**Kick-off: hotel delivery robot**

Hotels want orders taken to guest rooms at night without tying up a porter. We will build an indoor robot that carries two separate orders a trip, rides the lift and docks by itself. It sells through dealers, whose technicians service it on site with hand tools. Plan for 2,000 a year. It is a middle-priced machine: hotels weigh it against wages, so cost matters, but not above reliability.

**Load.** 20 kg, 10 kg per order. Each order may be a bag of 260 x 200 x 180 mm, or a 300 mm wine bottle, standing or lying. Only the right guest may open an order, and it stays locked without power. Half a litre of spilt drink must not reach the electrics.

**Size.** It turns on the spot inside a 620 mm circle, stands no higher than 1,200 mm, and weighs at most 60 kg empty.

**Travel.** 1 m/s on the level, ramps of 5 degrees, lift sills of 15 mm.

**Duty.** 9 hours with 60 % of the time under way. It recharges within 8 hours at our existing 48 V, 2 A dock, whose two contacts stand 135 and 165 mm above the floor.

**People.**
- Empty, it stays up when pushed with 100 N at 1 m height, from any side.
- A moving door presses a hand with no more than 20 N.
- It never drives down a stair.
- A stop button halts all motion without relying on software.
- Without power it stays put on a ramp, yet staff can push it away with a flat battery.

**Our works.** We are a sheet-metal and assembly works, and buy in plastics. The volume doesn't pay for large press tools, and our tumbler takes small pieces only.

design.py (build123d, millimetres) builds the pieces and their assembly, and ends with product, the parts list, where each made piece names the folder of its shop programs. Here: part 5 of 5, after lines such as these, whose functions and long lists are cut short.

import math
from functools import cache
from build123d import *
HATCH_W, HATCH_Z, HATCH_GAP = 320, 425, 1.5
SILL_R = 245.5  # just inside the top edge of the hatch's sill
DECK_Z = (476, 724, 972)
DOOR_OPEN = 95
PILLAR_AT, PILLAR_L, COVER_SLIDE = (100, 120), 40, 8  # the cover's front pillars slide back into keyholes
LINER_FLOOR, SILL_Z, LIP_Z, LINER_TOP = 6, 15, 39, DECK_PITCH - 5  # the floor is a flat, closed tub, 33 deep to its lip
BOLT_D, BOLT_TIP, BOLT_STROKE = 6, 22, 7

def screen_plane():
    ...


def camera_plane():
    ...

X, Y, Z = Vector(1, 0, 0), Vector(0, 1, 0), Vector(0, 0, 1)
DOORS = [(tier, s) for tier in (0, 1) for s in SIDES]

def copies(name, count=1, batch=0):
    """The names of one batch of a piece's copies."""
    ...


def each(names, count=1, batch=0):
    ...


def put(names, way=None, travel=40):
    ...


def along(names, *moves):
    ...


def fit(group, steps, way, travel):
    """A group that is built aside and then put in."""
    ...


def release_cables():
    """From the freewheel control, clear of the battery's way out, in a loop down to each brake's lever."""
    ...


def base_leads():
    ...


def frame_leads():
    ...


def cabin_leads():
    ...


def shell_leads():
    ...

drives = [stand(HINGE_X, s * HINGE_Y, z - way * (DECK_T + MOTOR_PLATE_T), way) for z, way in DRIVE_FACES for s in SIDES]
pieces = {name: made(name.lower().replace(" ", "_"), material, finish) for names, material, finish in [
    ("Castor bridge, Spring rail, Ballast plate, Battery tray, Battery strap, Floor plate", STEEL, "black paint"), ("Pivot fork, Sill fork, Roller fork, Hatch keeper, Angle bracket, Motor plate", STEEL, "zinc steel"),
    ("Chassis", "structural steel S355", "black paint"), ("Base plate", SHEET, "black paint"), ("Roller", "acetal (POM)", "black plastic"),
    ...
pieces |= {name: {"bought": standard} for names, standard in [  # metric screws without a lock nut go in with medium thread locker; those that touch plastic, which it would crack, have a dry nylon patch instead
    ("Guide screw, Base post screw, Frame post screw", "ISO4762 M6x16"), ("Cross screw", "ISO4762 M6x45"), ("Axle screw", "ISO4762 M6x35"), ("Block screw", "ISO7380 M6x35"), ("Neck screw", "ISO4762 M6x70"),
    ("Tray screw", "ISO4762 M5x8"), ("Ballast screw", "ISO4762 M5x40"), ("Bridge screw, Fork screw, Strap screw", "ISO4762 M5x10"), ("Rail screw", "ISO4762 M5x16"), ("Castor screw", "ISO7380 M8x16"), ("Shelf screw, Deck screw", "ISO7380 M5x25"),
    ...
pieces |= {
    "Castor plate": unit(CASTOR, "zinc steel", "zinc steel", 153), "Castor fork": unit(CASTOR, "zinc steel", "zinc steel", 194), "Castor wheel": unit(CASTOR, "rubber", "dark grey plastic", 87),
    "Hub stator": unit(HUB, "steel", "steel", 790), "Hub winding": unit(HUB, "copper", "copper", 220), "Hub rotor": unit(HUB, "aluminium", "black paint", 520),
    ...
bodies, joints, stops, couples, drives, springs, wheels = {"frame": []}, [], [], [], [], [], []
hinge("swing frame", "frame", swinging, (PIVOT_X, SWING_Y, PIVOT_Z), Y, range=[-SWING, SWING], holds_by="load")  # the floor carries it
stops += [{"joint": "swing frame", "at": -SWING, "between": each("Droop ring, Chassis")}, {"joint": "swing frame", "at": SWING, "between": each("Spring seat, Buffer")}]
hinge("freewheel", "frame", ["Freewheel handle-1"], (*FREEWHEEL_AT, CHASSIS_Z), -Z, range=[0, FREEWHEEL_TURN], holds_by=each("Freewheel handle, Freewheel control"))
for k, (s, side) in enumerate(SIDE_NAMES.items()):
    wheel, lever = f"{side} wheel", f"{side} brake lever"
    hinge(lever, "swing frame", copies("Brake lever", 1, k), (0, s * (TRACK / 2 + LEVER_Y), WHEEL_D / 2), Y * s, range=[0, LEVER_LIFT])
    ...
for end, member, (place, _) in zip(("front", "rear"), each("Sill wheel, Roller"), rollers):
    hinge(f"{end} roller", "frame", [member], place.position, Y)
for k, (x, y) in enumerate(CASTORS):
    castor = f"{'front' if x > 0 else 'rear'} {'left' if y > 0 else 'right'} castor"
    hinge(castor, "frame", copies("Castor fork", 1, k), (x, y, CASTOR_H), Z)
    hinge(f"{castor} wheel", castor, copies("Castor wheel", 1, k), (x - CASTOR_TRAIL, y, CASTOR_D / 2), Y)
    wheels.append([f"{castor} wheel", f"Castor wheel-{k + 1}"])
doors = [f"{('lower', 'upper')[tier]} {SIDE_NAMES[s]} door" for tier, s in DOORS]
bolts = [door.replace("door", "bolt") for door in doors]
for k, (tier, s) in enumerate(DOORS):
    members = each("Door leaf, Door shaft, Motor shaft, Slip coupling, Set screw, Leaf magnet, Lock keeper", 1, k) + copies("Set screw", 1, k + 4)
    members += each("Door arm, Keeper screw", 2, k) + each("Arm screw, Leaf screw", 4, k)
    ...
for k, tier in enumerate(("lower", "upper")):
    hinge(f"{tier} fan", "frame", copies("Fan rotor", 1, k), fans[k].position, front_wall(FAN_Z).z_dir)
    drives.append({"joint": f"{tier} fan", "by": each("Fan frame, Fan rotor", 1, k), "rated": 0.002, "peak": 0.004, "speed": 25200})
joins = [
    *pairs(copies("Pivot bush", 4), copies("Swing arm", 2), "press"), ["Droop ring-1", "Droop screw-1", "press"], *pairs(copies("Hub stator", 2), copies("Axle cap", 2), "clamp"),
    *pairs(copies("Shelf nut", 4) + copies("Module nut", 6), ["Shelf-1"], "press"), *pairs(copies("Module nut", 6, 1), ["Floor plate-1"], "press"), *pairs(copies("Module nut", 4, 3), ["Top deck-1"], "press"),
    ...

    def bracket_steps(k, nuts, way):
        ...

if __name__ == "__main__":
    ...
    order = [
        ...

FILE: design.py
        *fit("top camera", [put(["Camera bracket-1"]), put(["Top camera-1"], camera_plane().z_dir), put(copies("Top camera screw", 2), -camera_plane().z_dir, 15)], Z, 60), put(copies("Camera bracket screw", 2), Z),
        {"group": "head", "steps": [put(["Top cover-1"]), put(each("Display, Display panel"), screen_plane().z_dir), put(copies("Cover insert", 4), -Z), put(copies("Front pillar", 2), -Z), put(copies("Keyhole stud", 2), -Z),
                                    *bracket_steps(1, [1], -Z), *bracket_steps(2, [2], -Z), put(copies("Bracket screw", 2), -Z)]},
        along(["@head"], X * COVER_SLIDE, Z * 100),
        *fit("door frame", [put(["Rear panel-1"]), put(copies("Panel seal", 3), X, 60)], -X, 100), put(copies("Panel screw", 6) + copies("Cover screw", 2), -X, 60),
        *fit("front skirt", [put(["Front drum-1"]), put(copies("Drum insert", 2), -X), put(["Bumper-1"], X, 280), put(["Bumper strip-1"], X, 280)], X, 290), put(copies("Tie screw", 2), -X),
        *fit("rear skirt", [put(["Rear drum-1"]), put(["Collision strip-1"], -X, 280), *[step for k in (0, 1) for step in fit(f"contact {k + 1}", [put(copies("Charging strip", 1, k)), put(copies("Strip stud", 2, k), -X)], -X, 40)],
                            put(copies("Strip nut", 4), X), put(copies("Strip nut", 4, 1), X), put(each("Power switch, Power switch rocker"), -X), put(each("Charging socket, Dock eye"), X),
                            put(each("Charging socket nut, Dock eye nut"), -X)], -X, 290),
        put(["Tie screw-3"], -X), put(copies("Drum screw", 8), -Z),
        {"group": "hatch", "steps": [put(["Hatch-1"]), put(["Hatch magnet-1"], -X, 20)]},
        along(["@hatch"], (4, 0, 14), X * 80) | {"turn": {"at": [SILL_R, 0, HATCH_Z], "axis": list(Y), "angle": 10}}, put(copies("Hatch screw", 2), X)]

    # Supply rails, all from the power board behind the battery's protection; those that the robot draws on lie behind the 15 A main fuse:
    #   48 V drive, 15 A, through stop relay A, a soft-start switch and stop relay B: servo drive, whose two 15 A outputs feed the hub motors and read their encoders through the axle cables.
    #     A chopper holds this rail under 58 V, and takes the motors' 37 J in 15 ohm.
    #   48 V brakes, 0.25 A, held at half the voltage: from the drive's brake output through a third relay, which also feeds the drive's enable input. Springs apply both without it.
    #     For pushing the robot, the release button feeds them through a 1 A fuse while it is held; with no power at all, the freewheel handle lifts them by cable.
    #   48 V charge, 2 A, on a path sized for 5 A: from the charging strips or the socket, each through a blocking diode, and a 10 A fuse of its own to the battery.
    #     The motion board senses both inlets on one line; while either is fed it allows no travel, except to leave a dock that the dock eye sees.
    #   24 V, 4 A, also behind the stop relays: trunk, motion board, then each door board: two motor bridges (0.22 A each at their limit, with current and encoder read back),
    #     two locks (0.21 A each, only while a leaf leaves or reaches its seal), cabin lamp, fan and two blue lights.
    #   12 V standby, 5 A, started by the rocker switch: floor lights, trunk and motion board, and through the left riser and the upper door board the screen computer, which takes calls.
    #   12 V working, 3 A, switched from that on the motion board: navigation computer with lidar and radio, and through the right riser display, speakers and four cameras.
    #   5 V, 0.5 A, made on each board: inertial unit, dock eye, ultrasonic sensors, hatch switch and six cliff sensors, which the motion board reads with the collision strips;
    #     door encoders and Hall switches, which the door boards read. Each cliff sensor has its own socket, wire and input, and conducts while it sees the floor: a dead or unplugged one stops the robot.
    # Each of the stop button's two contacts feeds one stop relay's coil, through the upper door board, the left riser, the motion board and the trunk, and either drops the third relay.
    # Each loop has a transistor that the motion board must keep on, and that an open hatch turns off; the freewheel's switch lies in loop A.
    # Before each trip the motion board closes one relay at a time and reads the drive rail back, so it finds a welded contact.
    # Energy: under way, with every load at its rating, 87 W (63 units and lights, 3 logic and relays, 3 brakes, 18 traction); parked or docked, with the relays and the working rail off, 12 W.
    #   Nine tenths of the 576 Wh last 9 hours with 60 % of them under way, or 6 hours with no halt. Docked, 1.75 of the 2 A reach the pack, which fills in 7 hours.
    product = {
        "name": "Hotel delivery robot", "yearly": 2000, "pieces": pieces, "bodies": bodies, "joins": joins, "joints": joints, "stops": stops, "couples": couples, "springs": springs, "drives": drives,
        "bends": [[f"Door seal-{tier + 1}", f"Door leaf-{k + 1}"] for k, (tier, _) in enumerate(DOORS)],
        "rolls": {"along": [1, 0, 0], "wheels": wheels},
        "tools": [{"on": f"Liner-{k + 1}", "at": [0, 0, DECK_Z[k] + LINER_FLOOR], "payload_kg": 10} for k in (0, 1)],
        "carries": [{"on": [f"Liner-{k + 1}"], "newtons": 100} for k in (0, 1)],
        "cables": base_leads() + frame_leads() + cabin_leads() + shell_leads() + release_cables(),
        "order": order,
        "show": [{"move": {"roll": 600}, "seconds": 2}, {"light": True, "seconds": 0.5},
                 *[step for tier in (slice(2, 4), slice(0, 2)) for step in ({"move": dict.fromkeys(bolts[tier], BOLT_STROKE), "seconds": 0.2}, {"move": dict.fromkeys(doors[tier], DOOR_OPEN), "seconds": 2})],
                 {"move": dict.fromkeys(doors, 0) | {"lower fan": 1440, "upper fan": 1440}, "seconds": 2}, {"move": dict.fromkeys(bolts, 0), "seconds": 0.2}, {"move": {"roll": 1000}, "seconds": 1.5}],
        "spec": {"size": [579, 609, 1076], "grams": 59600, "volts": 48, "run_hours": 9}}
